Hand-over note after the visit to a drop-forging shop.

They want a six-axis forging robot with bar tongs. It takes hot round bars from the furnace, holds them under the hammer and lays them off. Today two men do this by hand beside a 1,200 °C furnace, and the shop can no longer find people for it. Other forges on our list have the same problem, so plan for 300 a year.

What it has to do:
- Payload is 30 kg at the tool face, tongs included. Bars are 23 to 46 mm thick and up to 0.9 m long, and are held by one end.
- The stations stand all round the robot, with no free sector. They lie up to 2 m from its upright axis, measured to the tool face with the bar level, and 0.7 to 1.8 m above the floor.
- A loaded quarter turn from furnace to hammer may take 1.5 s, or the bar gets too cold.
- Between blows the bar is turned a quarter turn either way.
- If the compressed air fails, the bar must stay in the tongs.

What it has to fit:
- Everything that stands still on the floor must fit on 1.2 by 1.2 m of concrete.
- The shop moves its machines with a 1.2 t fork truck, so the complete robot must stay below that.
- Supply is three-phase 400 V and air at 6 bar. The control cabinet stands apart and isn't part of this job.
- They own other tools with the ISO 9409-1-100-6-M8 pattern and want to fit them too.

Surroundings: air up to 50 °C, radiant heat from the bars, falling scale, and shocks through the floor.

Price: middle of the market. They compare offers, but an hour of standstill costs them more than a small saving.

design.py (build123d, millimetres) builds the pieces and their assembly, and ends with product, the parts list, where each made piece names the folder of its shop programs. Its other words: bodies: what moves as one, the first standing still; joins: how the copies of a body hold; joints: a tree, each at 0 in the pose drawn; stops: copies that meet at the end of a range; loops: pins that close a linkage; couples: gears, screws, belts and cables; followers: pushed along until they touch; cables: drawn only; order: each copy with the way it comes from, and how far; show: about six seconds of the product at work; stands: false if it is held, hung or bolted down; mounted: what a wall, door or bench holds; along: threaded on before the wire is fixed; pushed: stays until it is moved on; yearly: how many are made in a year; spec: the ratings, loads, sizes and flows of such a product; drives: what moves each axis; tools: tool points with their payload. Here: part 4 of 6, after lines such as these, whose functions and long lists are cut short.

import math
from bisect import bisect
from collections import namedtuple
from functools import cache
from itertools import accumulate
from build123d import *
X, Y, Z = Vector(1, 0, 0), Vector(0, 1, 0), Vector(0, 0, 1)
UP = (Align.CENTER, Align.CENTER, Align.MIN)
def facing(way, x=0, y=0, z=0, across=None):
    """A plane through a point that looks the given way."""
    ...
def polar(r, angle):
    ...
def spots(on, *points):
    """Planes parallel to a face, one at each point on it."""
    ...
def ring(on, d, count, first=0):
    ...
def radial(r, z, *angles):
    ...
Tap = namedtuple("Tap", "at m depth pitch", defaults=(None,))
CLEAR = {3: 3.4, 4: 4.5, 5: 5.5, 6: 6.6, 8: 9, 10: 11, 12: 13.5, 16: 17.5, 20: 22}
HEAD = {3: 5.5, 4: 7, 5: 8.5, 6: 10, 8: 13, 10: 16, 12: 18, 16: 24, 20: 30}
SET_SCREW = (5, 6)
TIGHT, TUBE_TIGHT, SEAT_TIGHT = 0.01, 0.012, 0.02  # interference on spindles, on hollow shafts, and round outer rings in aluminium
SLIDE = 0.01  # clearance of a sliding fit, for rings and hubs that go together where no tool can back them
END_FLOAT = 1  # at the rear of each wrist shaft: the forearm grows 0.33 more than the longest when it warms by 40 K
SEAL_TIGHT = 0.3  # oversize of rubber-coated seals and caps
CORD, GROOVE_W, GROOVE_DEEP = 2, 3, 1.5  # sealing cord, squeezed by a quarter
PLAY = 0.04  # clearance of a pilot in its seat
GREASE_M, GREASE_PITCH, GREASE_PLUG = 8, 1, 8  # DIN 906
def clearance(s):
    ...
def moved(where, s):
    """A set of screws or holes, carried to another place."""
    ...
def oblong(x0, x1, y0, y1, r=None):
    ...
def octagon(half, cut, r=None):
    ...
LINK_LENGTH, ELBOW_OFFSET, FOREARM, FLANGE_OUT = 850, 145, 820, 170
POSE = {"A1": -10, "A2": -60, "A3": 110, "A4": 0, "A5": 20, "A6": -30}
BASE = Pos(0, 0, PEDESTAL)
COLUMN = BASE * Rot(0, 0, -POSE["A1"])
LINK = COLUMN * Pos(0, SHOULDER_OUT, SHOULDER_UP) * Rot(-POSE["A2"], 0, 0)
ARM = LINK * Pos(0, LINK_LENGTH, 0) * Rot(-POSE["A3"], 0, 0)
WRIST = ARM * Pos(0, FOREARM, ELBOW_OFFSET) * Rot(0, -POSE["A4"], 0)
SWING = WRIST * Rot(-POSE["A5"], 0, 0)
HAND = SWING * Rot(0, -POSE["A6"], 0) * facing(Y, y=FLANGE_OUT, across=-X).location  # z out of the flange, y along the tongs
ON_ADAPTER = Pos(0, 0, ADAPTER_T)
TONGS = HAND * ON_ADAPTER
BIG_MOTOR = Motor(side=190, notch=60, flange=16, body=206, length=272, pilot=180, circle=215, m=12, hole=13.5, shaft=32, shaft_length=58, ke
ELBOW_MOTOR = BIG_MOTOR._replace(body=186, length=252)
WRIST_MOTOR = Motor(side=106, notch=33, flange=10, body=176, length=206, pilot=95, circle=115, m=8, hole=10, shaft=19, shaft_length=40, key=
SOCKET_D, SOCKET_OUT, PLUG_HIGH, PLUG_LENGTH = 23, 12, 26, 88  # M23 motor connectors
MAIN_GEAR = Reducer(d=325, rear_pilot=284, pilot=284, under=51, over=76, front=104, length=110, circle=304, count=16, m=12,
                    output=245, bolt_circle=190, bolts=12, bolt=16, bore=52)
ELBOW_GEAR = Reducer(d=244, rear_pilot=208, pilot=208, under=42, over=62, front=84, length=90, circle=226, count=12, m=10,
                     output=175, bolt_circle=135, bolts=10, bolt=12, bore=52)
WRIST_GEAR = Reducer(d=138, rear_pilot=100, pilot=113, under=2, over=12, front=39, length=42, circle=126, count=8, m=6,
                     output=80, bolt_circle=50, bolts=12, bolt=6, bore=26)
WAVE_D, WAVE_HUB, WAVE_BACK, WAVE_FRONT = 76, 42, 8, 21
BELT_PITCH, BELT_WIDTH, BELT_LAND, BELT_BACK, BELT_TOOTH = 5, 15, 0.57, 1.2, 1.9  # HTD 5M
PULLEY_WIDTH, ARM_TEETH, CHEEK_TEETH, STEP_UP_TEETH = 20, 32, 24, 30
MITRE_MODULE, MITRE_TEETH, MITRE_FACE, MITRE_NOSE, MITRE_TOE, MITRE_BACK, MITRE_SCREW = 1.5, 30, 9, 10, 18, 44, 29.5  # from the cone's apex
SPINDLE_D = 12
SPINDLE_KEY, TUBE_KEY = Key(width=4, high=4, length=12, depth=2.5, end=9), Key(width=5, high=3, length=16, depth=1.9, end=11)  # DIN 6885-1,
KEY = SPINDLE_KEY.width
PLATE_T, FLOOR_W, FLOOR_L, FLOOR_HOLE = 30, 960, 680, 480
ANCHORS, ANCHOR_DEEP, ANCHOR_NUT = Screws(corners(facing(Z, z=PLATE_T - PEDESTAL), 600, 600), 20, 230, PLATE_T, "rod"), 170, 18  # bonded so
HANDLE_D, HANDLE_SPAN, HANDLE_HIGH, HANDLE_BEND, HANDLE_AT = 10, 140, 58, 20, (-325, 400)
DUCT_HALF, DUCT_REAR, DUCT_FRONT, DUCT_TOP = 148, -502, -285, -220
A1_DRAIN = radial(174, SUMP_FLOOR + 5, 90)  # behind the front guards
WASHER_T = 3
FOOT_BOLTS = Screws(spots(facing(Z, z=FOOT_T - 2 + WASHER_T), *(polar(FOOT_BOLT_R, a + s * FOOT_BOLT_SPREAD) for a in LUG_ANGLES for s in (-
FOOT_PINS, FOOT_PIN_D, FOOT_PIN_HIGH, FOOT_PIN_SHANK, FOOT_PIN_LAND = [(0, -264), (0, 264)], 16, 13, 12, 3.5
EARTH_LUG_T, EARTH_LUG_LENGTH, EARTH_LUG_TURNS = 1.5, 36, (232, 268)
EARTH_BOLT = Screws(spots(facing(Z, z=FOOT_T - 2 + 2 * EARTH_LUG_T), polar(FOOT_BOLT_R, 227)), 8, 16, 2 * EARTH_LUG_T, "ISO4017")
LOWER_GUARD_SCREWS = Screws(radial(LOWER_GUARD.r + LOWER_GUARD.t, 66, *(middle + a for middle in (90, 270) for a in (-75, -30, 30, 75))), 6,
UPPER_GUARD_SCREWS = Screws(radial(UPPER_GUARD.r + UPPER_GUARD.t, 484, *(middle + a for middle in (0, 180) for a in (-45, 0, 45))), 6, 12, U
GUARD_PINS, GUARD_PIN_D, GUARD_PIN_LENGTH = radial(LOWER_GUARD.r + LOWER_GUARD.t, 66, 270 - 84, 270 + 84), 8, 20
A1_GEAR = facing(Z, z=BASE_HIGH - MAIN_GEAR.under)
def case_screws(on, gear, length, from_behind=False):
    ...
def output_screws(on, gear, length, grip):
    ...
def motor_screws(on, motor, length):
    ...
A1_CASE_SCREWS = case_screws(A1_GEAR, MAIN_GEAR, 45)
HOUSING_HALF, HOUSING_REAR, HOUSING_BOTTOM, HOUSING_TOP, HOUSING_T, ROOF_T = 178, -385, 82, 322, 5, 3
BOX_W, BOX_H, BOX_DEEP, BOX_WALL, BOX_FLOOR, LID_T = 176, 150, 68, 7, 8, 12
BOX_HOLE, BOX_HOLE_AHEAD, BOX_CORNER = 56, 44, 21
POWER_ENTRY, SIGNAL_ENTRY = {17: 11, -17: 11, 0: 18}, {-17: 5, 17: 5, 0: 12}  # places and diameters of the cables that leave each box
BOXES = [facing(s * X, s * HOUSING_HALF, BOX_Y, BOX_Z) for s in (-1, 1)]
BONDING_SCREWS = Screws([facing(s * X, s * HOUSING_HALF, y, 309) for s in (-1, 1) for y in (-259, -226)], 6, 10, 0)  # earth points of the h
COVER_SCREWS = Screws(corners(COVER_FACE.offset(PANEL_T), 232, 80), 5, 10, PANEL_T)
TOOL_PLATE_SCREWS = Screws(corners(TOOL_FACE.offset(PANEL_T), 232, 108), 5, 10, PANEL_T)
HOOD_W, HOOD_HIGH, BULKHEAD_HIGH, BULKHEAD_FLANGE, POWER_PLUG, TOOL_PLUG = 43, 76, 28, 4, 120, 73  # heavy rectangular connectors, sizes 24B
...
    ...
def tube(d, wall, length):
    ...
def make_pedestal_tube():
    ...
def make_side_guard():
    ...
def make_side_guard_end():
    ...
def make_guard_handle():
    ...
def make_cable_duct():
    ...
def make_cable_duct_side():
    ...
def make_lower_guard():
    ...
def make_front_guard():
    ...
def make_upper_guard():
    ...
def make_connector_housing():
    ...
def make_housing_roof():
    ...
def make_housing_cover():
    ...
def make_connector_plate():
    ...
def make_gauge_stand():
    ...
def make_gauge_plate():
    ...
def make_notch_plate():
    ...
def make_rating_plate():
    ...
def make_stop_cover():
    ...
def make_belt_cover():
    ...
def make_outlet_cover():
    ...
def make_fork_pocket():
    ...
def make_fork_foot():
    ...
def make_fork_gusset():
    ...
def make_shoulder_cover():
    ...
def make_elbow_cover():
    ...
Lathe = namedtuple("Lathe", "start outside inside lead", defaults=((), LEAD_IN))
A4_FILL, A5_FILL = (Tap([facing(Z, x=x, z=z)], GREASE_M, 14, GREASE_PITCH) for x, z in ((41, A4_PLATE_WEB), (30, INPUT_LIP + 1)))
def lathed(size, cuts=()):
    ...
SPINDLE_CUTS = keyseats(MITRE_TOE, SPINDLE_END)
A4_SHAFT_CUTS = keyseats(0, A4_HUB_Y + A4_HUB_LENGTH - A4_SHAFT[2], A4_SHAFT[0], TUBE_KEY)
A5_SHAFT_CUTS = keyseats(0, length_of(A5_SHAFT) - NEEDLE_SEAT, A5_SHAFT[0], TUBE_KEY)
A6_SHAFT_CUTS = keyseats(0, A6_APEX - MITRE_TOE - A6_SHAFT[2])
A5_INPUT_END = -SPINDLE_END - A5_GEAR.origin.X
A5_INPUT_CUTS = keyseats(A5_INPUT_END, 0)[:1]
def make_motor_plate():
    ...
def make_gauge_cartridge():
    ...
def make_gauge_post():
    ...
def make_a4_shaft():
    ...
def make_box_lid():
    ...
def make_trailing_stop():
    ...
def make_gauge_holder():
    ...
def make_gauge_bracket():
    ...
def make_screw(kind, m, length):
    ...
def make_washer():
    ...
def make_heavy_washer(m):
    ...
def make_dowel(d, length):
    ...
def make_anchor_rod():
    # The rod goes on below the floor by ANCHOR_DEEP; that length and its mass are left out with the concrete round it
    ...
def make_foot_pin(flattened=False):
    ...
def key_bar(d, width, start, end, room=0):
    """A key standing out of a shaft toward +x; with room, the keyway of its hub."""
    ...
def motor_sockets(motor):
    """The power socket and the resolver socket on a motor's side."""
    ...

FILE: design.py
@cache
def make_stator(motor):
    h, n, cap = motor.side / 2, motor.notch, motor.length - 20
    cross = [(x * c - y * s, x * s + y * c, r) for c, s in ((1, 0), (0, 1), (-1, 0), (0, -1)) for x, y, r in ((h, n, 3), (n, n, 0.45 * (h - n)), (n, h, 3))]
    with BuildPart() as stator:
        add(turned([(0, -4), (motor.pilot / 2 - 0.6, -4), (motor.pilot / 2 - PLAY, -3.4), (motor.pilot / 2 - PLAY, 0), (0, 0)]))
        add(prism(octagon(h, 0.1 * motor.side), Plane.XY, motor.flange))
        add(prism(cross, Plane.XY, motor.body))
        # seams between end shields and stack
        for z in (0.25 * motor.body, 0.68 * motor.body):
            for side in radial(h - 1, z, 0, 90, 180, 270):
                add(prism(oblong(0, 1.5, -n, n), side, 2), mode=Mode.SUBTRACT)
        # brake and resolver cover, its screws, and the cap over the shaft's free end
        lid = octagon(0.78 * h, 0.33 * h, 6) if motor.side > 150 else octagon(h - 1, 0.64 * h, 4)
        add(prism(lid, Plane.XY.offset(motor.body), cap - motor.body))
        chamfer(stator.edges().group_by(Axis.Z)[-1], 3)
        add([rod(p, 9, -4, 1) for p in ring(Plane.XY.offset(cap), 1.36 * h, 4, 45)], mode=Mode.SUBTRACT)
        add(turned([(0, cap), (21, cap), (21, cap + 5), (16, cap + 5), (16, cap + 9), (19, cap + 9), (19, motor.length, 3), (0, motor.length)]))
        for socket in motor_sockets(motor):
            add([prism(oblong(-15, 15, -15, 15, 3), socket, -28), rod(socket, SOCKET_D, 0, SOCKET_OUT)])
        add([rod(Plane.XY, motor.shaft + 0.06, -5, motor.body - 10), rod(Plane.XY, h + 1, 25, motor.body - 30)], mode=Mode.SUBTRACT)
        machine([clearance(motor_screws(Plane.XY, motor, 0))._replace(d=motor.hole)])
    return stator.part


@cache
def make_rotor(motor):
    with BuildPart() as rotor:
        add(lathed(Lathe(-motor.shaft_length, [(motor.shaft - 0.02, 25.1), (motor.side / 2, motor.body - 30.1), (motor.shaft, motor.body - 11)])))
        add(key_bar(motor.shaft, motor.key, 3 - motor.shaft_length, -8))
    return rotor.part


def make_motor_plug():
    with BuildPart() as plug:
        add(turned([(0, 0), (14, 0), (14, 12), (12, 13), (12, PLUG_HIGH + 13.5, 4), (0, PLUG_HIGH + 13.5)]))
        grip = [(0, 0), (11, 0), (11, 18), (13.5, 19), (13.5, 40), (12.5, 41), (12.5, 68), (13.5, 69), (13.5, 78), (9, PLUG_LENGTH), (0, PLUG_LENGTH)]
        add(turned(grip, facing(X, z=PLUG_HIGH)))
        Cylinder(SOCKET_D / 2, SOCKET_OUT + 1, align=UP, mode=Mode.SUBTRACT)
    return plug.part


def carrier_outline(gear, gap=0):
    """The carrier's flank, with the two rows of its main bearings."""
    r, row, back = gear.output / 2 - PLAY + gap, gear.length / 16, 0 if gear.bore > 30 else 22
    rows = [(r + u, z + v) for z in (back + 2 * row, gear.front - 2 * row) for u, v in ((0, -row), (row, -row / 2), (row, row / 2), (0, row))]
    return [(r, back), *rows, (r, gear.length)]


@cache
def make_reducer_case(gear):
    with BuildPart() as case:
        add(lathed(Lathe(0, [(gear.rear_pilot - PLAY * (1 if gear is WRIST_GEAR else 3), gear.under), (gear.d - PLAY, gear.over), (gear.pilot - PLAY, gear.front)])))
        flank = carrier_outline(gear, 0.05)
        add(turned([(0, flank[0][1] - 0.1), (flank[0][0], flank[0][1] - 0.1), *flank[1:], (0, gear.length)]), mode=Mode.SUBTRACT)
        if gear is WRIST_GEAR:
            Hole(WAVE_D / 2 + 0.05)
        machine([clearance(case_screws(Plane.XY, gear, 0))])
    return case.part


def carrier_holes(gear):
    return Tap(output_screws(Plane.XY, gear, 0, 0).at, gear.bolt, 2.5 * gear.bolt)


@cache
def make_reducer_carrier(gear):
    flank, holes = carrier_outline(gear), carrier_holes(gear)
    with BuildPart() as carrier:
        add(turned([(gear.bore / 2, flank[0][1]), *flank, (gear.bore / 2, gear.length)]))
        add([rod(p, holes.m, -holes.depth, 1) for p in holes.at], mode=Mode.SUBTRACT)
    return carrier.part

def make_input_gear(length):
    """The cycloidal reducer's input: a keyed sleeve on the motor shaft that ends in a pinion of 16 teeth, module 2.5."""
    with BuildPart() as gear:
        add(lathed(Lathe(-length, [(34, 22 - length), (MAIN_GEAR.bore - 1, -5)])))
        with BuildSketch(Plane.XY.offset(1 - length)):
            with PolarLocations(20, 16):
                Polygon((-3.6, -2.2), (0, -1.95), (2.5, -0.85), (2.5, 0.85), (0, 1.95), (-3.6, 2.2), align=None)
        extrude(amount=18)
        add([rod(Plane.XY, BIG_MOTOR.shaft, -BIG_MOTOR.shaft_length, 0), key_bar(BIG_MOTOR.shaft, BIG_MOTOR.key, -BIG_MOTOR.shaft_length, 0, 0.3),
             rod(facing(-X, z=-HUB_SCREW), SET_SCREW[0], 0, 30)], mode=Mode.SUBTRACT)
    return gear.part


def make_a4_wave_generator():
    """It is keyed and pressed on the A4 shaft, between the fixed bearing and a circlip."""
    back = A4_HUB_Y - A4_GEAR.origin.Y
    with BuildPart() as hub:
        add(lathed(Lathe(back, [(37, WAVE_BACK), (WAVE_D, WAVE_FRONT)], [(A4_SHAFT[0], back + A4_HUB_LENGTH), (WAVE_HUB, WAVE_FRONT)], 0.3)))
        add(key_bar(A4_SHAFT[0], TUBE_KEY.width, back, WAVE_FRONT, 0.3), mode=Mode.SUBTRACT)
    return hub.part


def make_a5_wave_generator():
    return lathed(Lathe(A5_INPUT_END, [(SPINDLE_D - SLIDE / 2, -INPUT_BEARING_AT - A5_GEAR.origin.X), (INPUT_SEAL[0], WAVE_BACK), (WAVE_D, WAVE_FRONT),
                                       (13, PILOT_BEARING_AT), (PILOT_BEARING[0] + TIGHT, PILOT_BEARING_AT + PILOT_BEARING[2])]), A5_INPUT_CUTS)


def make_a6_wave_generator():
    end, floor = CARTRIDGE_END - A6_GEAR.origin.Y, SPINDLE_END - A6_GEAR.origin.Y
    with BuildPart() as hub:
        add(lathed(Lathe(end, [(17, end + 2), (26, 0), (WAVE_HUB, WAVE_BACK), (WAVE_D, WAVE_FRONT)])))
        add([rod(Plane.XY, SPINDLE_D, end, floor), key_bar(SPINDLE_D, KEY, end, floor, 0.3), rod(Plane.XY, CLEAR[WAVE_SCREW.m], floor, WAVE_FRONT)], mode=Mode.SUBTRACT)
    return hub.part


def pulley_screw(hub):
    """The way of a belt wheel's set screw, opposite its key: through the hub, or between the teeth where the hub is short."""
    return facing(-X, z={MOTOR_HUB: HUB_SCREW - MOTOR_HUB_GAP, SHAFT_HUB: hub / 2}.get(hub, hub + PULLEY_WIDTH / 2))


@cache
def make_pulley(teeth, bore, hub, key, seat=None, flanged=True):
    r = pitch_radius(teeth) - BELT_LAND
    with BuildPart() as pulley:
        with BuildSketch(Plane.XY.offset(hub)):
            Circle(r)
            with PolarLocations(r, teeth, 90):
                Polygon((0.3, 1.9), (-2.15, 1.1), (-2.15, -1.1), (0.3, -1.9), align=None, mode=Mode.SUBTRACT)
        extrude(amount=PULLEY_WIDTH)
        add([rod(Plane.XY, bore + 4, 0, 1), rod(Plane.XY, bore + (14 if hub > 2 else 4), 1, hub), *(rod(Plane.XY, 2 * r + 4, z, z + 1.5) for z in (hub, hub + PULLEY_WIDTH - 1.5) if flanged)])
        Hole(bore / 2)
        add([key_bar(bore, key, 0, hub + PULLEY_WIDTH - (seat[2] if seat else 0), 0.3), rod(pulley_screw(hub), SET_SCREW[0], 0, 30)], mode=Mode.SUBTRACT)
        if seat:
            add(rod(Plane.XY.offset(hub + PULLEY_WIDTH), seat[1] + SLIDE, -seat[2] - END_FLOAT, 0), mode=Mode.SUBTRACT)
    return pulley.part


def belt_side(wheels, side, out=0):
    """One side of a belt's pitch line, or of a line so far outside it, over wheels (x, y, radius); a roller on its back has a negative radius."""
    turns = [180, *(math.degrees(math.atan2(v - y, u - x) + math.acos((r - s) / math.hypot(u - x, v - y))) for (x, y, r), (u, v, s) in zip(wheels, wheels[1:])), 0]
    arcs = [Edge.make_three_point_arc(*((x + u, side * (y + v)) for u, v in (polar(r + out, a) for a in (start, (start + end) / 2, end)))) for (x, y, r), start, end in zip(wheels, turns, turns[1:])]
    return Wire([arcs[0], *(edge for a, b in zip(arcs, arcs[1:]) for edge in (Edge.make_line(a @ 1, b @ 0), b))])


def make_belt(first, second, span, roller_high=None):
    """A toothed belt round a pulley at the origin and one at x = span, and under its tension roller."""
    ends = [(0, 0, pitch_radius(first)), (span, 0, pitch_radius(second))]
    roller = [(-IDLER_Y - IDLER_THROW, roller_high, -IDLER_D / 2 - BELT_BACK)] if roller_high else []
    sides = {1: [ends[0], *roller, ends[1]], -1: ends}
    lines = {side: belt_side(wheels, side) for side, wheels in sides.items()}
    count, teeth = round(sum(line.length for line in lines.values()) / BELT_PITCH / 2), []
    for side, line in lines.items():
        places = [(k / count + u / line.length, depth) for k in range(count + 1) for u, depth in ((-1.6, 0), (-0.9, BELT_TOOTH), (0.9, BELT_TOOTH), (1.6, 0))][2:-2]
        teeth += [line @ t + (line % t).cross(Z) * side * (BELT_LAND + depth) for t, depth in places[::side]]
    back = Wire([edge for side, wheels in sides.items() for edge in belt_side(wheels, side, BELT_BACK).edges()])
    with BuildPart() as belt:
        add(Solid.extrude(Pos(0, 0, -BELT_WIDTH / 2) * Face(back, [Wire.make_polygon(teeth)]), Z * BELT_WIDTH), clean=False)
    return belt.part


@cache
def make_mitre_gear(bore):
    """A straight mitre gear behind its apex at the origin, with a tooth toward +x."""
    cone = MITRE_MODULE * MITRE_TEETH / math.sqrt(2)
    toe = 1 - MITRE_FACE / cone
    on_cone = lambda h, t=0, k=1: Vector((cone + h) / math.sqrt(2), t, (cone - h) / math.sqrt(2)) * k
    flank = ((-2.3, 1.6), (0, 1.1), (MITRE_MODULE, 0.48))
    tooth = Solid.make_loft([Wire.make_polygon([on_cone(h, s * t, k) for s in (1, -1) for h, t in flank[::s]]) for k in (toe, 1)], True)
    rim = [(p.X, p.Z) for p in (on_cone(-4.2, 0, toe - 0.003), on_cone(-1.9, 0, toe - 0.003), on_cone(-1.9, 0, 1.003), on_cone(-5.2, 0, 1.003))]
    with BuildPart() as gear:
        add(turned([(0, MITRE_TOE), (rim[0][0], MITRE_TOE), *rim[1:], (15, rim[-1][1]), (15, MITRE_BACK - 1), (bore / 2 + 2.5, MITRE_BACK - 1), (bore / 2 + 2.5, MITRE_BACK), (0, MITRE_BACK)]))
        with PolarLocations(0, MITRE_TEETH):
            add(tooth)
        key = KEY if bore == SPINDLE_D else TUBE_KEY.width
        add([rod(Plane.XY, bore, 0, MITRE_BACK), key_bar(bore, key, 0, MITRE_BACK, 0.3), rod(facing(-X, z=MITRE_SCREW), SET_SCREW[0], 0, 30)], mode=Mode.SUBTRACT)
    return gear.part


def make_coupling():
    step = WRIST_MOTOR.shaft_length + END_FLOAT - COUPLING_GAP
    with BuildPart() as coupling:
        add(lathed(Lathe(0, [(COUPLING_D, COUPLING_LENGTH)], [(WRIST_MOTOR.shaft, step), (SPINDLE_D, COUPLING_LENGTH)])))
        add([key_bar(WRIST_MOTOR.shaft, WRIST_MOTOR.key, 0, step, 0.3), key_bar(SPINDLE_D, KEY, step, COUPLING_LENGTH, 0.3),
             rod(facing(-X, z=COUPLING_SCREW), SET_SCREW[0], 0, 30)], mode=Mode.SUBTRACT)
    return coupling.part


@cache
def make_bearing_ring(size, outer):
    """A ring of a rolling bearing; the outer one carries the balls or rollers and the shields, which lie under the rings' faces."""
    bore, d, w = size
    r, h, sunk, land = bore / 2 + 0.16 * (d - bore) + 0.03 * outer, (d - bore) / 2, 0.3 * outer, d / 2 - 0.16 * (d - bore)
    race = [(r, sunk), (r, 0.3 * w), (r - 0.1 * h, 0.45 * w), (r - 0.1 * h, 0.55 * w), (r, 0.7 * w), (r, w - sunk)]
    back = [(land, w - sunk), (land, w), (d / 2 - 0.3, w), (d / 2, w - 0.3), (d / 2, 0.3), (d / 2 - 0.3, 0), (land, 0), (land, sunk)] if outer else [(bore / 2, w), (bore / 2, 0)]
    with BuildPart() as part:
        add(turned(race + back))
    return part.part


def make_needle_bearing():
    return tube(NEEDLE_BEARING[1], (NEEDLE_BEARING[1] - NEEDLE_BEARING[0]) / 2 - 0.02, NEEDLE_BEARING[2])


def make_shaft_seal(size):
    bore, d, w = size
    lip = [(0.93, 0), (1, 0.1), (1, 0.9), (0.93, 1), (0.75, 1), (0.75, 0.3), (0.3, 0.3), (0.35, 0.9), (0.2, 0.95), (0, 0.72), (0.18, 0.28), (0.2, 0)]
    with BuildPart() as seal:
        add(turned([((bore + a * (d + SEAL_TIGHT - bore)) / 2 - 0.03 * (a == 0), (1 - b) * w) for a, b in lip]))
    return seal.part


def make_sealing_cap(d, t):
    with BuildPart() as cap:
        add(lathed(Lathe(-t, [(d + SEAL_TIGHT, 0)])))
        add(rod(Plane.XY, d - 6, -t, -2.5), mode=Mode.SUBTRACT)
    return cap.part


def make_cord(groove):
    """A ring of sealing cord, lying on the floor of its groove."""
    way = groove.on.offset(CORD / 2 - GROOVE_DEEP) * shape(groove.outline).outer_wire()
    with BuildPart() as cord:
        with BuildSketch(Plane(way @ 0, z_dir=way % 0)):
            Circle(CORD / 2)
        sweep(path=way)
    return cord.part


def make_idler():
    """A tension roller on an eccentric post, with the screw's seat at the origin."""
    top = SPINDLE_END - 1 - CHEEK_FLOOR - IDLER_GRIP
    with BuildPart() as roller:
        add([rod(Plane.XY, 14, -IDLER_GRIP, 0), rod(facing(Z, x=IDLER_THROW), IDLER_D, top - BELT_WIDTH - 3, top)])
        add(rod(Plane.XY, HEAD[IDLER_SCREWS.m] + 1, 0, top), mode=Mode.SUBTRACT)
        Hole(CLEAR[IDLER_SCREWS.m] / 2)
    return roller.part


def make_box_grommet(cables):
    r, floor = BOX_HOLE / 2, BOX_FLOOR + 2
    with BuildPart() as grommet:
        add(turned([(0, 0), (r, 0), (r + 0.5, 2), (r + 0.5, floor), (r + 3, floor), (r + 3, floor + 3, 1), (r - 3, floor + 3, 1), (r - 3, 4), (0, 4)]))
        add([rod(facing(Z, y=y), d, -1, 5) for y, d in cables.items()], mode=Mode.SUBTRACT)
    return grommet.part


def make_harness_grip():
    half = [(82, -252, 6), (82, -224), (110, -224, 6), (110, -200, 6)]
    with BuildPart() as grip:
        add(prism(half + [(-x, *rest) for x, *rest in half[::-1]], facing(Z, z=PLATE_UNDER), -GRIP_SCREWS.grip))
        add([rod(facing(Z, x, y, PLATE_UNDER), d, -GRIP_SCREWS.grip, 0) for x, y, d in HARNESS_GRIP.values()], mode=Mode.SUBTRACT)
        machine([clearance(GRIP_SCREWS)])
    return grip.part


def make_hose_clamp():
    foot, left, right, top = HOSE_CLAMP_SCREWS.grip, HOSE_ASIDE - 10, HOSE_ASIDE + 10, HOSE_UP + 17
    with BuildPart() as clamp:
        with BuildSketch(Plane.XZ):
            add(shape([(-7, 0), (right, 0), (right, top, 4), (left, top, 4), (left, foot, 8), (-7, foot, 2)]))
            for up, d in HOSES.items():
                add(shape((HOSE_ASIDE, HOSE_UP + up, d)), mode=Mode.SUBTRACT)
        extrude(amount=16, both=True)
        machine([clearance(HOSE_CLAMP_SCREWS)])
    return clamp.part


def make_hose_guide():
    with BuildPart() as guide:
        add(prism(oblong(-46, 46, -10, 10, 6), GUIDE_FACE, GUIDE_FOOT))
        upright, r = facing(-Y, *GUIDE_FACE.offset(GUIDE_UP).origin), GUIDE_BORE / 2 + 8
        add(prism([(-r, GUIDE_FOOT - GUIDE_UP), (r, GUIDE_FOOT - GUIDE_UP), (r, r, r - 1), (-r, r, r - 1)], upright.offset(-GUIDE_RING / 2), GUIDE_RING))
        add(rod(upright, GUIDE_BORE, -GUIDE_RING, GUIDE_RING), mode=Mode.SUBTRACT)
        fillet(guide.edges(Select.LAST).filter_by(GeomType.CIRCLE), 5)
        machine([clearance(DECK_HOSE_SCREWS)])
    return guide.part


def make_hose_retractor():
    """The lines are clamped where they enter on the left, and slide in the slot on the right."""
    w, l, wall = RETRACTOR_W / 2, RETRACTOR_L / 2, RETRACTOR_WALL
    front = facing(-Y, *RETRACTOR.from_local_coords((0, l, BIGHT_UP)))
    with BuildPart() as unit:
        add(prism(oblong(-w, w, -l, l, 4), RETRACTOR, RETRACTOR_HIGH))
        add(prism(oblong(wall - w, w - wall, wall - l, l - 12, 2), RETRACTOR.offset(RETRACTOR_FLOOR), RETRACTOR_HIGH - RETRACTOR_FLOOR - wall), mode=Mode.SUBTRACT)
        add([prism(oblong(BIGHT_R - 5.5, BIGHT_R + 5.5, -14.5, 14.5, 5), front, 13), *(prism((-BIGHT_R, up, d), front, 13) for up, d in HOSES.items())], mode=Mode.SUBTRACT)
        add([rod(p, RETRACTOR_INSERTS.m, -RETRACTOR_INSERTS.depth, 0) for p in RETRACTOR_INSERTS.at], mode=Mode.SUBTRACT)
    return unit.part


def make_earth_lug():
    with BuildPart() as lug:
        add([prism(((0, 0, 16), (20, 0, 8)), Plane.XY, EARTH_LUG_T), rod(facing(X, z=4.2), 8, 17, EARTH_LUG_LENGTH)])
        Hole(4.2)
    return lug.part


def make_oil_plug():
    with BuildPart() as plug:
        add(lathed(Lathe(-PLUG_THREAD, [(PLUG_M, 0), (23, 4)])))
        with BuildSketch(Plane.XY.offset(4)):
            RegularPolygon(4, 6, major_radius=False)
        extrude(amount=-7.5, mode=Mode.SUBTRACT)
    return plug.part


def make_grease_plug():
    with BuildPart() as plug:
        add(lathed(Lathe(-GREASE_PLUG, [(GREASE_M, 0)])))
        with BuildSketch():
            RegularPolygon(2, 6, major_radius=False)
        extrude(amount=-4, mode=Mode.SUBTRACT)
    return plug.part


def make_buffer(size):
    with BuildPart() as buffer:
        add(turned([(0, -size.stud), (size.m / 2, -size.stud), (size.m / 2, 0), (size.d / 2, 0), (size.d / 2, size.length, 5), (0, size.length)]))
    return buffer.part


def make_a5_buffer():
    half = A5_BUFFER_PLATE / 2
    with BuildPart() as buffer:
        add([prism(oblong(-half, half, -half, half, 7), facing(Y, y=CROTCH), A5_BUFFER_SCREWS.grip), turned(A5_BUFFER, facing(Y, y=CROTCH))])
        machine([clearance(A5_BUFFER_SCREWS)])
    return buffer.part


def make_grommet():
    r = HARNESS_HOLE / 2
    with BuildPart() as grommet:
        add(turned([(r - 6, -2), (r + 2, -2), (r + 2, 0), (r, 0), (r, LINK_COVER_T), (r + 6, LINK_COVER_T), (r + 6, LINK_COVER_T + 4, 3), (r - 6, LINK_COVER_T + 4, 3)]))
    return grommet.part


def make_harness_seal():
    with BuildPart() as seal:
        add(prism(HARNESS_SLOT, Plane.XY.offset(-48), 45))
        fillet(seal.edges().group_by(Axis.Z)[-1], 5)
        # three sealing ribs, 3 high, squeezed by a fifth
        crest, root = (shape(HARNESS_SLOT).outer_wire().offset_2d(by) for by in (0.6, -2.4))
        add(Solid.extrude(Pos(0, 0, -24) * Face(crest, [root]), Z * 15), mode=Mode.SUBTRACT)
        for z in (-22, -17, -12):
            add(Solid.extrude(Pos(0, 0, z) * Face(crest), Z * 2))
        add([rod(spots(SEAL_WAY, (up, 0))[0], HARNESS_GRIP[name][2], -70, 70) for name, up in TRUNKS.items()], mode=Mode.SUBTRACT)
    return seal.part


def make_air_fitting():
    with BuildPart() as fitting:
        with BuildSketch():
            RegularPolygon(AIR_FLATS / 2, 6, major_radius=False)
            Circle(6, mode=Mode.SUBTRACT)
        extrude(amount=8)
        add(lathed(Lathe(-AIR_IN, [(13.8, -AIR_THREAD), (AIR_M, 1), (13.8, AIR_OUT)], [(8, AIR_SOCKET - AIR_IN), (6, AIR_OUT - AIR_SOCKET), (8, AIR_OUT)], 0.3)))
    return fitting.part


@cache
def conduit_way():
    return Edge.make_spline([(x, y, 0) for x, y in CONDUIT_WAY], [(-1, 0, 0), (0.75, 0.66, 0)])


def make_conduit():
    """Corrugated conduit, with the end fitting whose groove sits in the outlet cover."""
    way, r = conduit_way(), CONDUIT_D / 2
    count = 2 * round(way.length / CONDUIT_PITCH)
    stations = [Plane(way @ (k / count), Z, way % (k / count)) for k in range(count + 1)]
    rings = [(facing(-X, -OUTLET_HALF + x, CONDUIT_Y, across=Z), radius) for x, radius in ((7, 32), (2.1, 32), (2, 29.9), (0, 29.9), (-0.1, 36), (-5, 36), (-5.5, r), (-8.5, r), (-9, 36), (-14, 36), (-14.5, r - CONDUIT_RIB))]
    rings += [(p, r - CONDUIT_RIB * (k % 2)) for k, p in enumerate(stations)]
    bore = [(p, CONDUIT_BORE / 2) for p in (rings[0][0], *stations[:-1:8], stations[-1])]
    walls = [Solid.make_loft([Wire.make_circle(radius, p) for p, radius in row], True) for row in (rings, bore)]
    ends = [Face(Wire.make_circle(rings[k][1], rings[k][0]), [Wire.make_circle(CONDUIT_BORE / 2, rings[k][0])]) for k in (0, -1)]
    return Solid(Shell([*(f for wall in walls for f in wall.faces() if len(f.edges()) > 1), *ends])).fix()


def make_conduit_clamp():
    high, t, r = CONDUIT_Z - PLATE_TOP + 1, CLAMP_SCREWS.grip, CONDUIT_D / 2 - 0.2
    with BuildPart() as clamp:
        with BuildSketch(Plane.XZ):
            add(shape([(10, 0), (-8, 0), (-12, 1.4), (-CLAMP_FOOT, high - r - 1.4), (-CLAMP_FOOT, high - r + 0.1), (-12, 1.4 + t), (-8, t), (10, t)]))
            with Locations((-CLAMP_FOOT, high)):
                Circle(r + t)
                Circle(r, mode=Mode.SUBTRACT)
        extrude(amount=8, both=True)
        Cylinder(CLEAR[CLAMP_SCREWS.m] / 2, 2 * t, mode=Mode.SUBTRACT)
    return clamp.part


def socket_flange(length):
    with BuildPart() as flange:
        add(prism(oblong(-HOOD_W / 2, HOOD_W / 2, -length / 2 - 10, length / 2 + 10, 4), Plane.XY, BULKHEAD_FLANGE))
        machine([clearance(socket_screws(Plane.XY, length))])
    return flange.part


@cache
def make_bulkhead(length):
    """The panel half of a heavy connector, with its insert and its locking lever."""
    w, h = HOOD_W / 2, length / 2
    with BuildPart() as socket:
        add([socket_flange(length), prism(oblong(-w, w, -h, h, 5), Plane.XY, BULKHEAD_HIGH), prism(oblong(5 - w, w - 5, 6 - h, h - 6, 2), Plane.XY, BULKHEAD_HIGH + 16)])
        lever = [(-14, 8, 6), (16, 8, 6), (h + 22, 26, 3), (h + 22, 40, 3), (16, 34, 20), (6, 48, 6), (-14, 44, 8)]
        add([prism(lever, facing(X, x=x), 2) for x in (-w - 2.2, w + 0.2)])
        add([rod(facing(X, y=h + 16, z=33), 11, -w - 1, w + 1), rod(facing(X, z=17), 9, -w - 4, w + 4)])
    return socket.part


@cache
def make_hood(length):
    w, h = HOOD_W / 2, length / 2
    with BuildPart() as hood:
        add(prism([(-h, 0), (h, 0), (h, 24), (h - 12, HOOD_HIGH), (-h, HOOD_HIGH)], facing(X, x=-w), HOOD_W))
        fillet([e for e in hood.edges() if e.center().Z > 1 and abs(e.center().Z - 24) > 1], 4)
        add(turned([(0, -2), (19, -2), (19, 8), (16, 8), (16, 13), (19, 13), (19, 28), (15, GLAND_LENGTH), (0, GLAND_LENGTH)], facing(-Y, y=-h, z=GLAND_UP)))
        add(prism(oblong(5 - w, w - 5, 6 - h, h - 6, 2), Plane.XY, 17), mode=Mode.SUBTRACT)
    return hood.part


def make_data_socket():
    with BuildPart() as socket:
        add([socket_flange(POWER_PLUG), rod(DATA_SOCKET, 30, -10, 0), rod(DATA_SOCKET, SOCKET_D, 0, SOCKET_OUT), turned([(0, 0), (10, 0), (10, 10), (12, 10), (12, 20, 1), (0, 20)], facing(Z, y=-36))])
    return socket.part


def make_standoff():
    with BuildPart() as post:
        with BuildSketch():
            RegularPolygon(2.75, 6, major_radius=False)
        extrude(amount=STANDOFF)
        add(rod(Plane.XY, 3, -6, 0))
        add(rod(Plane.XY, 3, STANDOFF - 7, STANDOFF), mode=Mode.SUBTRACT)
    return post.part


def make_resolver_board():
    with BuildPart() as board:
        with BuildSketch():
            Rectangle(BOARD_W, BOARD_H)
            with GridLocations(*BOARD_HOLES, 2, 2):
                Circle(1.6, mode=Mode.SUBTRACT)
        extrude(amount=BOARD_T)
    return board.part


def eared_block(length, width, high, ear, span):
    """A unit's body on a foot with two screw holes."""
    with BuildPart() as unit:
        add([prism(oblong(-span / 2 - 8, span / 2 + 8, -width / 2, width / 2, 6), Plane.XY, ear), prism(oblong(-length / 2, length / 2, -width / 2, width / 2, 6), Plane.XY, high)])
        fillet(unit.edges().group_by(Axis.Z)[-1], 4)
        with GridLocations(span, 0, 2, 1):
            Hole(CLEAR[5] / 2)
    return unit.part


def make_splitter():
    return eared_block(*SPLITTER_SIZE, SPLITTER_SCREWS.grip, 88)


def make_valve():
    with BuildPart() as valve:
        add([eared_block(52, 110, 45, 5, 68), *(rod(facing(Z, y=y), 30, 44, 85) for y in (-30, 30))])
    return valve.part


def make_pressure_switch():
    with BuildPart() as switch:
        add([eared_block(54, 44, 50, 5, 68), turned([(0, -3), (5, -3), (5, 7), (6, 7), (6, SWITCH_GLAND_OUT, 2), (0, SWITCH_GLAND_OUT)], SWITCH_GLAND)])
        with BuildSketch(SWITCH_GLAND):
            RegularPolygon(6.5, 6, major_radius=False, rotation=30)
        extrude(amount=4)
    return switch.part


def make_regulator():
    with BuildPart() as unit:
        add([eared_block(44, 44, 105, 5, 68), turned([(0, 100), (18, 100), (16, 138, 4), (0, 138)])])
        add(turned([(0, 20), (7, 20), (7, 36), (22, 38), (22, 60), (19, 60), (19, 58), (0, 58)], facing(-Y, z=82)))
    return unit.part


def make_purge_elbow():
    with BuildPart() as elbow:
        add(turned([(0, -10), (6, -10), (6, 0), (22, 0), (22, 5, 2), (10, 5), (10, 34, 5), (0, 34)]))
        add(turned([(0, 0), (6, 0), (6, 20), (8, 20), (8, 36), (0, 36)], facing(X, z=24)))
    return elbow.part


def make_lamp_base():
    with BuildPart() as base:
        add(turned([(0, -14), (10, -14), (10, 0), (20, 0), (27, 10), (27, 42), (22, 42), (22, 48), (0, 48)]))
    return base.part


def make_lamp_lens():
    with BuildPart() as lens:
        add(turned([(22, 42), (26, 42), (25, 84, 18), (0, 84), (0, 81), (22, 81, 16)]))
    return lens.part


def make_lock_nut(m, flats, high):
    with BuildPart() as nut:
        with BuildSketch():
            RegularPolygon(flats / 2, 6, major_radius=False)
            Circle(m / 2, mode=Mode.SUBTRACT)
        extrude(amount=high)
    return nut.part


def make_cylinder_body():
    with BuildPart() as body:
        with BuildSketch():
            RectangleRounded(CYLINDER_SIDE, CYLINDER_SIDE, 8)
            with GridLocations(CYLINDER_HOLES, CYLINDER_HOLES, 2, 2):
                Circle(CLEAR[CYLINDER_SCREWS.m] / 2, mode=Mode.SUBTRACT)
            with GridLocations(CYLINDER_SIDE, 20, 2, 2):
                Rectangle(8, 5, mode=Mode.SUBTRACT)
        extrude(amount=CYLINDER_LENGTH)
        add([rod(p, PORT_D, -PORT_STUD - 2, 1) for p in CYLINDER_PORTS], mode=Mode.SUBTRACT)
        add([rod(Plane.XY, ROD_D + 0.06, 0, 20), rod(Plane.XY, CYLINDER_BORE, 18, 18 + STROKE + 14)], mode=Mode.SUBTRACT)
    return body.part


def make_port_fitting(flats):
    """A fitting in a cylinder port: the hose goes in at its top, the pilot line at its side."""
    with BuildPart() as fitting:
        with BuildSketch():
            RegularPolygon(flats / 2, 6, major_radius=False)
        extrude(amount=FITTING_HIGH - 8)
        add([rod(Plane.XY, PORT_D, -PORT_STUD, 0), rod(Plane.XY, 13, 0, FITTING_HIGH), rod(facing(X, z=PILOT_PORT[2]), 9, 0, PILOT_PORT[0])])
        Hole(2.5)
    return fitting.part


def make_cylinder_rod():
    return lathed(Lathe(-ROD_OUT - ROD_STUD, [(ROD_M, -ROD_OUT), (ROD_D, 18 + STROKE), (CYLINDER_BORE - 0.1, 18 + STROKE + 14)]))


# ---------------------------------------------------------------- where things sit

FRAMES = {"base": BASE, "column": COLUMN, "link": LINK, "arm": ARM, "wrist": WRIST, "swing": SWING, "hand": HAND}
BOX_AT = [BASE * p.location for p in BOXES]
POWER_SOCKET_AT = BOX_AT[0] * BOX_SOCKET.location * Rot(0, 0, 180)
DATA_SOCKET_AT = BOX_AT[1] * BOX_SOCKET.location
TOOL_SOCKET_AT = [BASE * p.location for p in TOOL_SOCKETS]
BOARD_AT = BOX_AT[1] * Pos(-BOARD_BACK, 0, BOX_FLOOR + STANDOFF)
EARTH_LUG_AT = [BASE * EARTH_BOLT.at[0].offset((k - 2) * EARTH_LUG_T).location * Rot(0, 0, a) for k, a in enumerate(EARTH_LUG_TURNS)]
ROOT_AT, HUB_AT, INPUT_AT = ARM * NOSE.location, WRIST * facing(Y, y=ARM_NOSE - FOREARM).location, WRIST * facing(-X).location
A4_PLATE_AT, CROTCH_AT = ARM * A4_INPUT.location, WRIST * CROTCH_BORE.location
HOLDER_AT, BRACKET_AT = ROOT_AT * HOLDER_FLAT.location, SWING * A6_BRACKET_FACE.location
GAUGE_AT = [LINK * A2_GAUGE.location, ARM * A3_GAUGE.location, HOLDER_AT * A4_GAUGE.location, WRIST * A5_GAUGE.location, BRACKET_AT * A6_GAUGE.location]
MOTORS = [BIG_MOTOR, BIG_MOTOR, ELBOW_MOTOR, WRIST_MOTOR, WRIST_MOTOR, WRIST_MOTOR]
MOTOR_AT = [COLUMN * A1_MOTOR.location, COLUMN * A2_MOTOR.location, ARM * A3_MOTOR.location, *(ARM * p.location for p in WRIST_MOTORS)]
GREASE_PLUG_AT = [at * p.offset(-2).location for at, ports in (
    (LINK, HUB_PORTS), (BASE, A1_DRAIN), (MOTOR_AT[0], A1_FILL), (COLUMN, A2_PORT), (ARM, A3_PORT), (A4_PLATE_AT, A4_FILL.at), (INPUT_AT, A5_FILL.at), (ROOT_AT, A4_DRAIN)) for p in ports]
GEAR_AT = [BASE * A1_GEAR.location, COLUMN * A2_GEAR.location, ARM * A3_GEAR.location, ARM * A4_GEAR.location, WRIST * A5_GEAR.location, SWING * A6_GEAR.location]
CARRIER_AT = [COLUMN * A1_GEAR.location, LINK * facing(X, x=A2_GEAR.origin.X).location, LINK * facing(X, A3_GEAR.origin.X, LINK_LENGTH).location,
              WRIST * facing(Y, y=WRIST_BACK - WRIST_GEAR.length).location, SWING * A5_GEAR.location, HAND * Pos(0, 0, -FLANGE_T - WRIST_GEAR.length)]
PLUG_SWIVEL = [(225, 225), (180, 195), (20, 180), (270, 270), (270, 270), (270, 270)]

PLUG_AT = [at * socket.location * Rot(0, 0, a) for at, motor, angles in zip(MOTOR_AT, MOTORS, PLUG_SWIVEL) for socket, a in zip(motor_sockets(motor), angles)]
DATA_PLUG_AT = DATA_SOCKET_AT * DATA_SOCKET.location * Rot(0, 0, -90)
CARTRIDGE_AT = [*(WRIST * p.location for p in CARTRIDGES), SWING * A6_CARTRIDGE.location]
SPINDLE_AT = [*CARTRIDGE_AT[:3], CARTRIDGE_AT[3] * Rot(0, 0, -POSE["A5"])]
BELT_X = CARTRIDGE_END + CHEEK_HUB + PULLEY_WIDTH / 2
CONDUIT_AT = [COLUMN * Pos(0, 0, CONDUIT_Z) * Rot(0, a, 0) for a in (0, 180)]
JAW_AT = [TONGS * Pos(s * JAW_PIVOT[0], JAW_PIVOT[1], JAW_Z + JAW_T / 2) * Rot(0, 90 - 90 * s, 0) for s in (1, -1)]
FRAMES |= {"right jaw": JAW_AT[0], "left jaw": JAW_AT[1], "A6 input": SPINDLE_AT[3]}
PULLEY_AT = [at * Pos(0, 0, CARTRIDGE_END) for at in (*SPINDLE_AT[:3], INPUT_AT)]
CYLINDER_AT = TONGS * CYLINDER_FACE.location
FITTING_AT = [CYLINDER_AT * p.location for p in CYLINDER_PORTS]
PURGE_AT = ARM * PURGE_PORT.location * Rot(0, 0, 35)


def on_shaft(y, way=Y, across=X):
    """A place on the forearm's axis."""
    return ARM * facing(way, 0, y, ELBOW_OFFSET, across).location


HOLLOW_GEAR_AT = on_shaft(A5_APEX, -Y)
MITRE_AT, COUPLING_AT = [*SPINDLE_AT, on_shaft(A6_APEX, -Y)], on_shaft(ARM_REAR + COUPLING_GAP)
SET_SCREW_AT = [at * facing(-X, x=SLIDE / 2 - shaft[0] / 2 - SET_SCREW[1], z=z).location for at, shaft, z in (
    (on_shaft(A4_PULLEY_Y, -Y), A4_SHAFT, SHAFT_HUB / 2), (on_shaft(A5_PULLEY_Y, -Y), A5_SHAFT, SHAFT_HUB / 2), (HOLLOW_GEAR_AT, A5_SHAFT, MITRE_SCREW))]
SET_SCREW_AT += [at * facing(s * X, x=s * (motor.shaft / 2 + SET_SCREW[1] - 0.01), z=-HUB_SCREW).location for at, motor, s in zip(MOTOR_AT, MOTORS, (-1, -1, -1, 1, 1))]
SET_SCREW_AT += [at * facing(-X, x=-SPINDLE_D / 2 - SET_SCREW[1], z=z).location
                 for places, z in ((MITRE_AT, MITRE_SCREW), ([COUPLING_AT], COUPLING_SCREW), (PULLEY_AT, CHEEK_HUB + PULLEY_WIDTH / 2)) for at in places]
SEAL_AT = [LINK * LINK_EXIT.location, ARM * ARM_ENTRY.location]
KEY_AT, TUBE_KEY_AT = ([at * seat.on.offset(-seat.depth).location for at, seats in shafts for seat in seats] for shafts in (
    [*((at, SPINDLE_CUTS) for at in SPINDLE_AT), (on_shaft(A6_SHAFT[2]), A6_SHAFT_CUTS), (GEAR_AT[4], A5_INPUT_CUTS)],
    [(on_shaft(A4_SHAFT[2]), A4_SHAFT_CUTS), (on_shaft(A5_SHAFT[2]), A5_SHAFT_CUTS)]))
PULLEY_BACK = SHAFT_HUB + PULLEY_WIDTH
BEARINGS = {  # size, name as sold, grams, places
    "Spindle bearing": (SPINDLE_BEARING, "BEARING 6001", 22, [at * Pos(0, 0, z) for at in CARTRIDGE_AT for z in (MITRE_BACK, CARTRIDGE_END - SPINDLE_BEARING[2])]
                        + [INPUT_AT * Pos(0, 0, INPUT_BEARING_AT), CROTCH_AT * Pos(0, 0, A6_FIXED_AT)]),
    "Pilot bearing": (PILOT_BEARING, "BEARING 6000", 19, [GEAR_AT[4] * Pos(0, 0, PILOT_BEARING_AT)]),
    "Outer shaft bearing": (TUBE_BEARING, "deep groove ball bearing 6006-2Z, 30 x 55 x 13, 13.8 kN", 116, [on_shaft(A4_PULLEY_Y), on_shaft(A4_FIXED_Y)]),
    "Middle shaft bearing": (MIDDLE_BEARING, "BEARING 6804", 18, [on_shaft(A4_PULLEY_Y - PULLEY_BACK), on_shaft(A5_FIXED_Y), on_shaft(A5_SUPPORT_Y)]),
    "Inner shaft bearing": (INNER_BEARING, "BEARING 6901", 11, [on_shaft(A5_PULLEY_Y - PULLEY_BACK)]),
    "A4 bearing": (A4_BEARING, "crossed roller bearing 100 x 140 x 16, 48.6 kN", 830, [ROOT_AT * Pos(0, 0, ROOT_SEAT)]),
    "A5 bearing": (A5_BEARING, "thin section bearing 60 x 78 x 10, radial, 11.4 kN", 103, [CARTRIDGE_AT[2] * Pos(0, 0, MITRE_BACK)]),
}


def sets(body, *groups):
    """Like sets of screws on one link, as one."""
    return body, groups[0]._replace(at=[Plane(FRAMES[body] * p.location) for s in groups for p in s.at])


SCREWS = {
    "Foot bolt": sets("base", FOOT_BOLTS),
    "Earth bolt": sets("base", EARTH_BOLT),
    "A1 case screw": sets("base", A1_CASE_SCREWS),
    "Lower guard screw": sets("base", LOWER_GUARD_SCREWS),
    "Panel screw": sets("base", COVER_SCREWS, TOOL_PLATE_SCREWS),
    "Bonding screw": sets("base", BONDING_SCREWS),
    "Box screw": sets("base", *(moved(p.location, BOX_SCREWS) for p in BOXES)),
    "Lid screw": sets("base", *(moved(p.location, LID_SCREWS) for p in BOXES)),
    "Board screw": sets("base", moved(BOXES[1].location, BOARD_SCREWS)),
    "Socket screw": sets("base", *(moved(p.location, BOX_SOCKET_SCREWS) for p in BOXES), *(socket_screws(p, TOOL_PLUG) for p in TOOL_SOCKETS)),
    "Upper guard screw": sets("column", UPPER_GUARD_SCREWS),
    "A1 output screw": sets("column", A1_OUTPUT_SCREWS),
    "A1 motor screw": sets("column", A1_MOTOR_SCREWS),
    "Main motor screw": sets("column", A2_MOTOR_SCREWS),
    "A2 case screw": sets("column", A2_CASE_SCREWS),
    "Stop cover screw": sets("column", STOP_COVER_SCREWS),
    "Fork bolt": sets("column", *(moved(turn, FORK_BOLTS) for turn in FORK_TURNS)),
    "Outlet screw": sets("column", OUTLET_SCREWS),
    "Clamp screw": sets("column", CLAMP_SCREWS),
    "Grip screw": sets("column", GRIP_SCREWS),
    "Notch bolt": sets("column", NOTCH_SCREW),
    "Rating plate screw": sets("column", RATING_SCREWS),
    "A2 output screw": sets("link", A2_OUTPUT_SCREWS),
    "A3 output screw": sets("link", A3_OUTPUT_SCREWS),
    "Link cover screw": sets("link", SHOULDER_COVER_SCREWS, ELBOW_COVER_SCREWS),
    "A3 case screw": sets("arm", A3_CASE_SCREWS),
    "Belt cover screw": sets("arm", BELT_COVER_SCREWS),
    "Holder screw": sets("arm", moved(NOSE.location * HOLDER_FLAT.location, HOLDER_SCREWS)),
    "Port cover screw": sets("arm", moved(NOSE.location * PORT_TURN, PORT_COVER_SCREWS)),
    "A3 motor screw": sets("arm", A3_MOTOR_SCREWS),
    "Wrist motor screw": sets("arm", *WRIST_MOTOR_SCREWS),
    "A4 case screw": sets("arm", moved(NOSE.location, A4_CASE_SCREWS)),
    "Root screw": sets("arm", moved(NOSE.location, ROOT_SCREWS)),
    "Splitter screw": sets("arm", SPLITTER_SCREWS),
    "Deck screw": sets("arm", DECK_SCREWS),
    "Pillar screw": sets("arm", PILLAR_SCREWS),
    "Valve screw": sets("arm", *DECK_UNIT_SCREWS),
    "Lamp screw": sets("arm", LAMP_SCREWS),
    "Shield screw": sets("arm", SHIELD_SCREWS),
    "Deck hose screw": sets("arm", DECK_HOSE_SCREWS),
    "Retractor screw": sets("arm", RETRACTOR_SCREWS),
    "Keeper screw": sets("arm", KEEPER_SCREWS),
    "Wrist hose screw": sets("wrist", moved(CHEEKS[0].location, COVER_HOSE_SCREWS)),
    "A4 output screw": sets("wrist", A4_OUTPUT_SCREWS),
    "A5 case screw": sets("wrist", A5_CASE_SCREWS),
    "A5 buffer screw": sets("wrist", A5_BUFFER_SCREWS),
    "Cartridge screw": sets("wrist", *(moved(p.location, CARTRIDGE_SCREWS) for p in CARTRIDGES)),
    "Roller screw": sets("wrist", IDLER_SCREWS),
    "Cheek screw": sets("wrist", *(moved(p.location, CHEEK_SCREWS) for p in CHEEKS)),
    "A5 output screw": sets("swing", A5_OUTPUT_SCREWS),
    "Nose cartridge screw": sets("swing", moved(A6_CARTRIDGE.location, CARTRIDGE_SCREWS)),
    "A6 case screw": sets("swing", A6_CASE_SCREWS),
    "Bracket screw": sets("swing", A6_BRACKET_SCREWS),
    "Wave generator screw": sets("A6 input", WAVE_SCREW),
    "A6 output screw": sets("hand", A6_OUTPUT_SCREWS),
    "Tool screw": sets("hand", TOOL_SCREWS),
    "Cylinder screw": sets("hand", moved(ON_ADAPTER, CYLINDER_SCREWS)),
    "Tong cover screw": sets("hand", moved(ON_ADAPTER, TONG_COVER_SCREWS)),
    "Tong mounting screw": sets("hand", moved(ON_ADAPTER, MOUNT_SCREWS)),
    "Right vee screw": sets("right jaw", VEE_SCREWS),
    "Left vee screw": sets("left jaw", VEE_SCREWS),
}
HOSE_CLAMP_AT = WRIST * CHEEKS[0].location * COVER_CLAMP.location


def each(piece, places):
    return [place * piece for place in places]


def screws(name):
    s = SCREWS[name][1]
    return each(make_screw(s.kind, s.m, s.length), [p.location for p in s.at])


def rings(name, outer):
    return each(make_bearing_ring(BEARINGS[name][0], outer), BEARINGS[name][3])


if __name__ == "__main__":
    assembly = Compound(children=[
        BASE * make_floor_plate(),  # Floor plate-1
        Pos(0, 0, PLATE_T) * make_pedestal_tube(),  # Pedestal tube-1
        BASE * make_top_plate(),  # Top plate-1
        BASE * make_side_guard(),  # Side guard-1
        BASE * make_side_guard_end(),  # Side guard end-1
        BASE * Pos(*HANDLE_AT) * Rot(0, 0, -90) * make_guard_handle(),  # Guard handle-1
        BASE * make_cable_duct(),  # Cable duct-1
        *each(make_cable_duct_side(), [BASE * Pos(s * (DUCT_HALF + 1), 0) for s in (-1, 1)]),  # Cable duct side
        *each(make_anchor_rod(), [BASE * p.offset(-PLATE_T).location for p in ANCHORS.at]),  # Anchor bolt
        *each(make_washer(), [BASE * p.location for p in ANCHORS.at]),  # Anchor washer
        *each(make_lock_nut(ANCHORS.m, HEAD[ANCHORS.m], ANCHOR_NUT), [BASE * p.offset(WASHER_T).location for p in ANCHORS.at]),  # Anchor nut
        BASE * Pos(*FOOT_PINS[0]) * make_foot_pin(),  # Foot pin-1
        BASE * Pos(*FOOT_PINS[1]) * make_foot_pin(flattened=True),  # Flattened foot pin-1
        BASE * make_base_frame(),  # Base frame-1
        *each(make_washer(), [BASE * p.offset(-WASHER_T).location for p in FOOT_BOLTS.at]),  # Foot washer
        BASE * make_lower_guard(),  # Lower guard-1
        BASE * make_front_guard(),  # Front guard-1
        *each(make_dowel(GUARD_PIN_D, GUARD_PIN_LENGTH), [BASE * p.offset(0.5 - GUARD_PIN_LENGTH).location for p in GUARD_PINS]),  # Guard pin
        *each(make_earth_lug(), EARTH_LUG_AT),  # Earth lug
        BASE * make_connector_housing(),  # Connector housing-1
        BASE * make_housing_roof(),  # Housing roof-1
        BASE * make_housing_cover(),  # Housing cover-1
        BASE * make_connector_plate(),  # Connector plate-1
        BASE * Pos(0, STAND_Y, HOUSING_TOP + ROOF_T) * make_gauge_stand(),  # Gauge stand-1
        BASE * make_gauge_plate(),  # Gauge plate-1
        BASE * Pos(*POST_AT, GAUGE_PLATE_Z + GAUGE_PLATE_T) * make_gauge_post(),  # Gauge post-1
        *each(make_junction_box(), BOX_AT),  # Junction box
        *each(make_box_lid(), BOX_AT),  # Box lid
        *each(make_cord(LID_GROOVE), BOX_AT),  # Lid seal
        BOX_AT[0] * Pos(BOX_HOLE_AHEAD, 0) * make_box_grommet(POWER_ENTRY),  # Power grommet-1
        BOX_AT[1] * Pos(BOX_HOLE_AHEAD, 0) * make_box_grommet(SIGNAL_ENTRY),  # Signal grommet-1
        *each(make_standoff(), [BOX_AT[1] * p.location for p in STANDOFFS]),  # Standoff
        BOARD_AT * make_resolver_board(),  # Resolver board-1
        POWER_SOCKET_AT * make_bulkhead(POWER_PLUG),  # Power socket-1
        POWER_SOCKET_AT * Pos(0, 0, BULKHEAD_HIGH) * make_hood(POWER_PLUG),  # Power plug-1
        *each(make_bulkhead(TOOL_PLUG), TOOL_SOCKET_AT),  # Tool socket
        *each(make_hood(TOOL_PLUG), [at * Pos(0, 0, BULKHEAD_HIGH) for at in TOOL_SOCKET_AT]),  # Tool plug
        DATA_SOCKET_AT * make_data_socket(),  # Data socket-1
        *each(make_motor_plug(), [*PLUG_AT, DATA_PLUG_AT]),  # Round plug
        *each(make_reducer_case(MAIN_GEAR), GEAR_AT[:2]),  # Main reducer case
        *each(make_reducer_carrier(MAIN_GEAR), CARRIER_AT[:2]),  # Main reducer carrier
        MOTOR_AT[0] * make_input_gear(160),  # A1 input gear-1
        MOTOR_AT[1] * make_input_gear(100),  # A2 input gear-1
        *each(make_stator(BIG_MOTOR), MOTOR_AT[:2]),  # Main motor stator
        *each(make_rotor(BIG_MOTOR), MOTOR_AT[:2]),  # Main motor rotor
        COLUMN * make_column(),  # Column-1
        *each(make_upper_guard(), [COLUMN, COLUMN * Rot(0, 0, 180)]),  # Upper guard
        COLUMN * make_harness_grip(),  # Harness clamp-1
        MOTOR_AT[0] * make_motor_plate(),  # Motor plate-1
        COLUMN * make_trailing_stop(),  # Trailing stop-1
        COLUMN * make_stop_cover(),  # Stop cover-1
        COLUMN * make_notch_plate(),  # Notch plate-1
        COLUMN * make_rating_plate(),  # Rating plate-1
        COLUMN * make_outlet_cover(),  # Outlet cover-1
        *each(make_conduit(), CONDUIT_AT),  # Conduit
        *each(make_conduit_clamp(), [COLUMN * p.offset(-CLAMP_SCREWS.grip).location * Rot(0, 0, a) for p, a in zip(CLAMP_SCREWS.at, (0, 180))]),  # Conduit clamp
        *each(make_fork_foot(), [COLUMN * turn for turn in FORK_TURNS]),  # Fork foot
        *each(make_fork_gusset(), [COLUMN * turn * Pos(0, y) for turn in FORK_TURNS for y in (-GUSSET_Y, GUSSET_Y)]),  # Fork gusset
        *each(make_fork_pocket(), [COLUMN * turn * facing(-Y, FORK_IN + FORK_W / 2, FORK_LENGTH / 2, FORK_Z).location for turn in FORK_TURNS]),  # Fork pocket
        *each(make_buffer(A1_BUFFER), [COLUMN * p.location for p in A1_BUFFERS]),  # A1 buffer
        *each(make_buffer(A2_BUFFER), [COLUMN * p.location for p in A2_BUFFERS]),  # A2 buffer
        *each(make_buffer(A3_BUFFER), [ARM * p.location for p in A3_BUFFERS]),  # Stop buffer
        WRIST * make_a5_buffer(),  # A5 buffer-1
        LINK * make_link_arm(),  # Link arm-1
        *each(make_heavy_washer(MAIN_GEAR.bolt), [LINK * p.location for p in A2_OUTPUT_SEATS.at]),  # A2 washer
        *each(make_heavy_washer(ELBOW_GEAR.bolt), [LINK * p.location for p in A3_OUTPUT_SEATS.at]),  # A3 washer
        LINK * make_shoulder_cover(),  # Shoulder cover-1
        LINK * make_elbow_cover(),  # Elbow cover-1
        LINK * SHOULDER_COVER.on.location * make_grommet(),  # Grommet-1
        *each(make_gauge_cartridge(), GAUGE_AT),  # Gauge cartridge
        HOLDER_AT * make_gauge_holder(),  # Gauge holder-1
        BRACKET_AT * make_gauge_bracket(),  # Gauge bracket-1
        ARM * make_arm_housing(),  # Arm housing-1
        ARM * make_belt_cover(),  # Belt cover-1
        GEAR_AT[2] * make_reducer_case(ELBOW_GEAR),  # A3 reducer case-1
        CARRIER_AT[2] * make_reducer_carrier(ELBOW_GEAR),  # A3 reducer carrier-1
        MOTOR_AT[2] * make_input_gear(160),  # A3 input gear-1
        MOTOR_AT[2] * make_stator(ELBOW_MOTOR),  # A3 motor stator-1
        MOTOR_AT[2] * make_rotor(ELBOW_MOTOR),  # A3 motor rotor-1
        *each(make_stator(WRIST_MOTOR), MOTOR_AT[3:]),  # Wrist motor stator

        *each(make_rotor(WRIST_MOTOR), [at * Rot(0, 0, 180) for at in MOTOR_AT[3:]]),  # Wrist motor rotor
        *each(make_pulley(ARM_TEETH, WRIST_MOTOR.shaft, MOTOR_HUB, WRIST_MOTOR.key, flanged=False), [at * facing(-Z, z=-MOTOR_HUB_GAP, across=-X).location for at in MOTOR_AT[3:5]]),  # Motor pulley
        on_shaft(A4_PULLEY_Y, -Y) * make_pulley(ARM_TEETH, A4_SHAFT[0], SHAFT_HUB, TUBE_KEY.width, MIDDLE_BEARING),  # A4 pulley-1
        on_shaft(A5_PULLEY_Y, -Y) * make_pulley(ARM_TEETH, A5_SHAFT[0], SHAFT_HUB, TUBE_KEY.width, INNER_BEARING),  # A5 pulley-1
        on_shaft(A4_PULLEY_Y - SHAFT_HUB - PULLEY_WIDTH / 2, Y, Z) * make_belt(ARM_TEETH, ARM_TEETH, TOP_MOTOR_UP),  # A4 belt-1
        on_shaft(A5_PULLEY_Y - SHAFT_HUB - PULLEY_WIDTH / 2, Y, -Z) * make_belt(ARM_TEETH, ARM_TEETH, ELBOW_OFFSET),  # A5 belt-1
        COUPLING_AT * make_coupling(),  # Coupling-1
        on_shaft(A4_SHAFT[2]) * make_a4_shaft(),  # A4 shaft-1
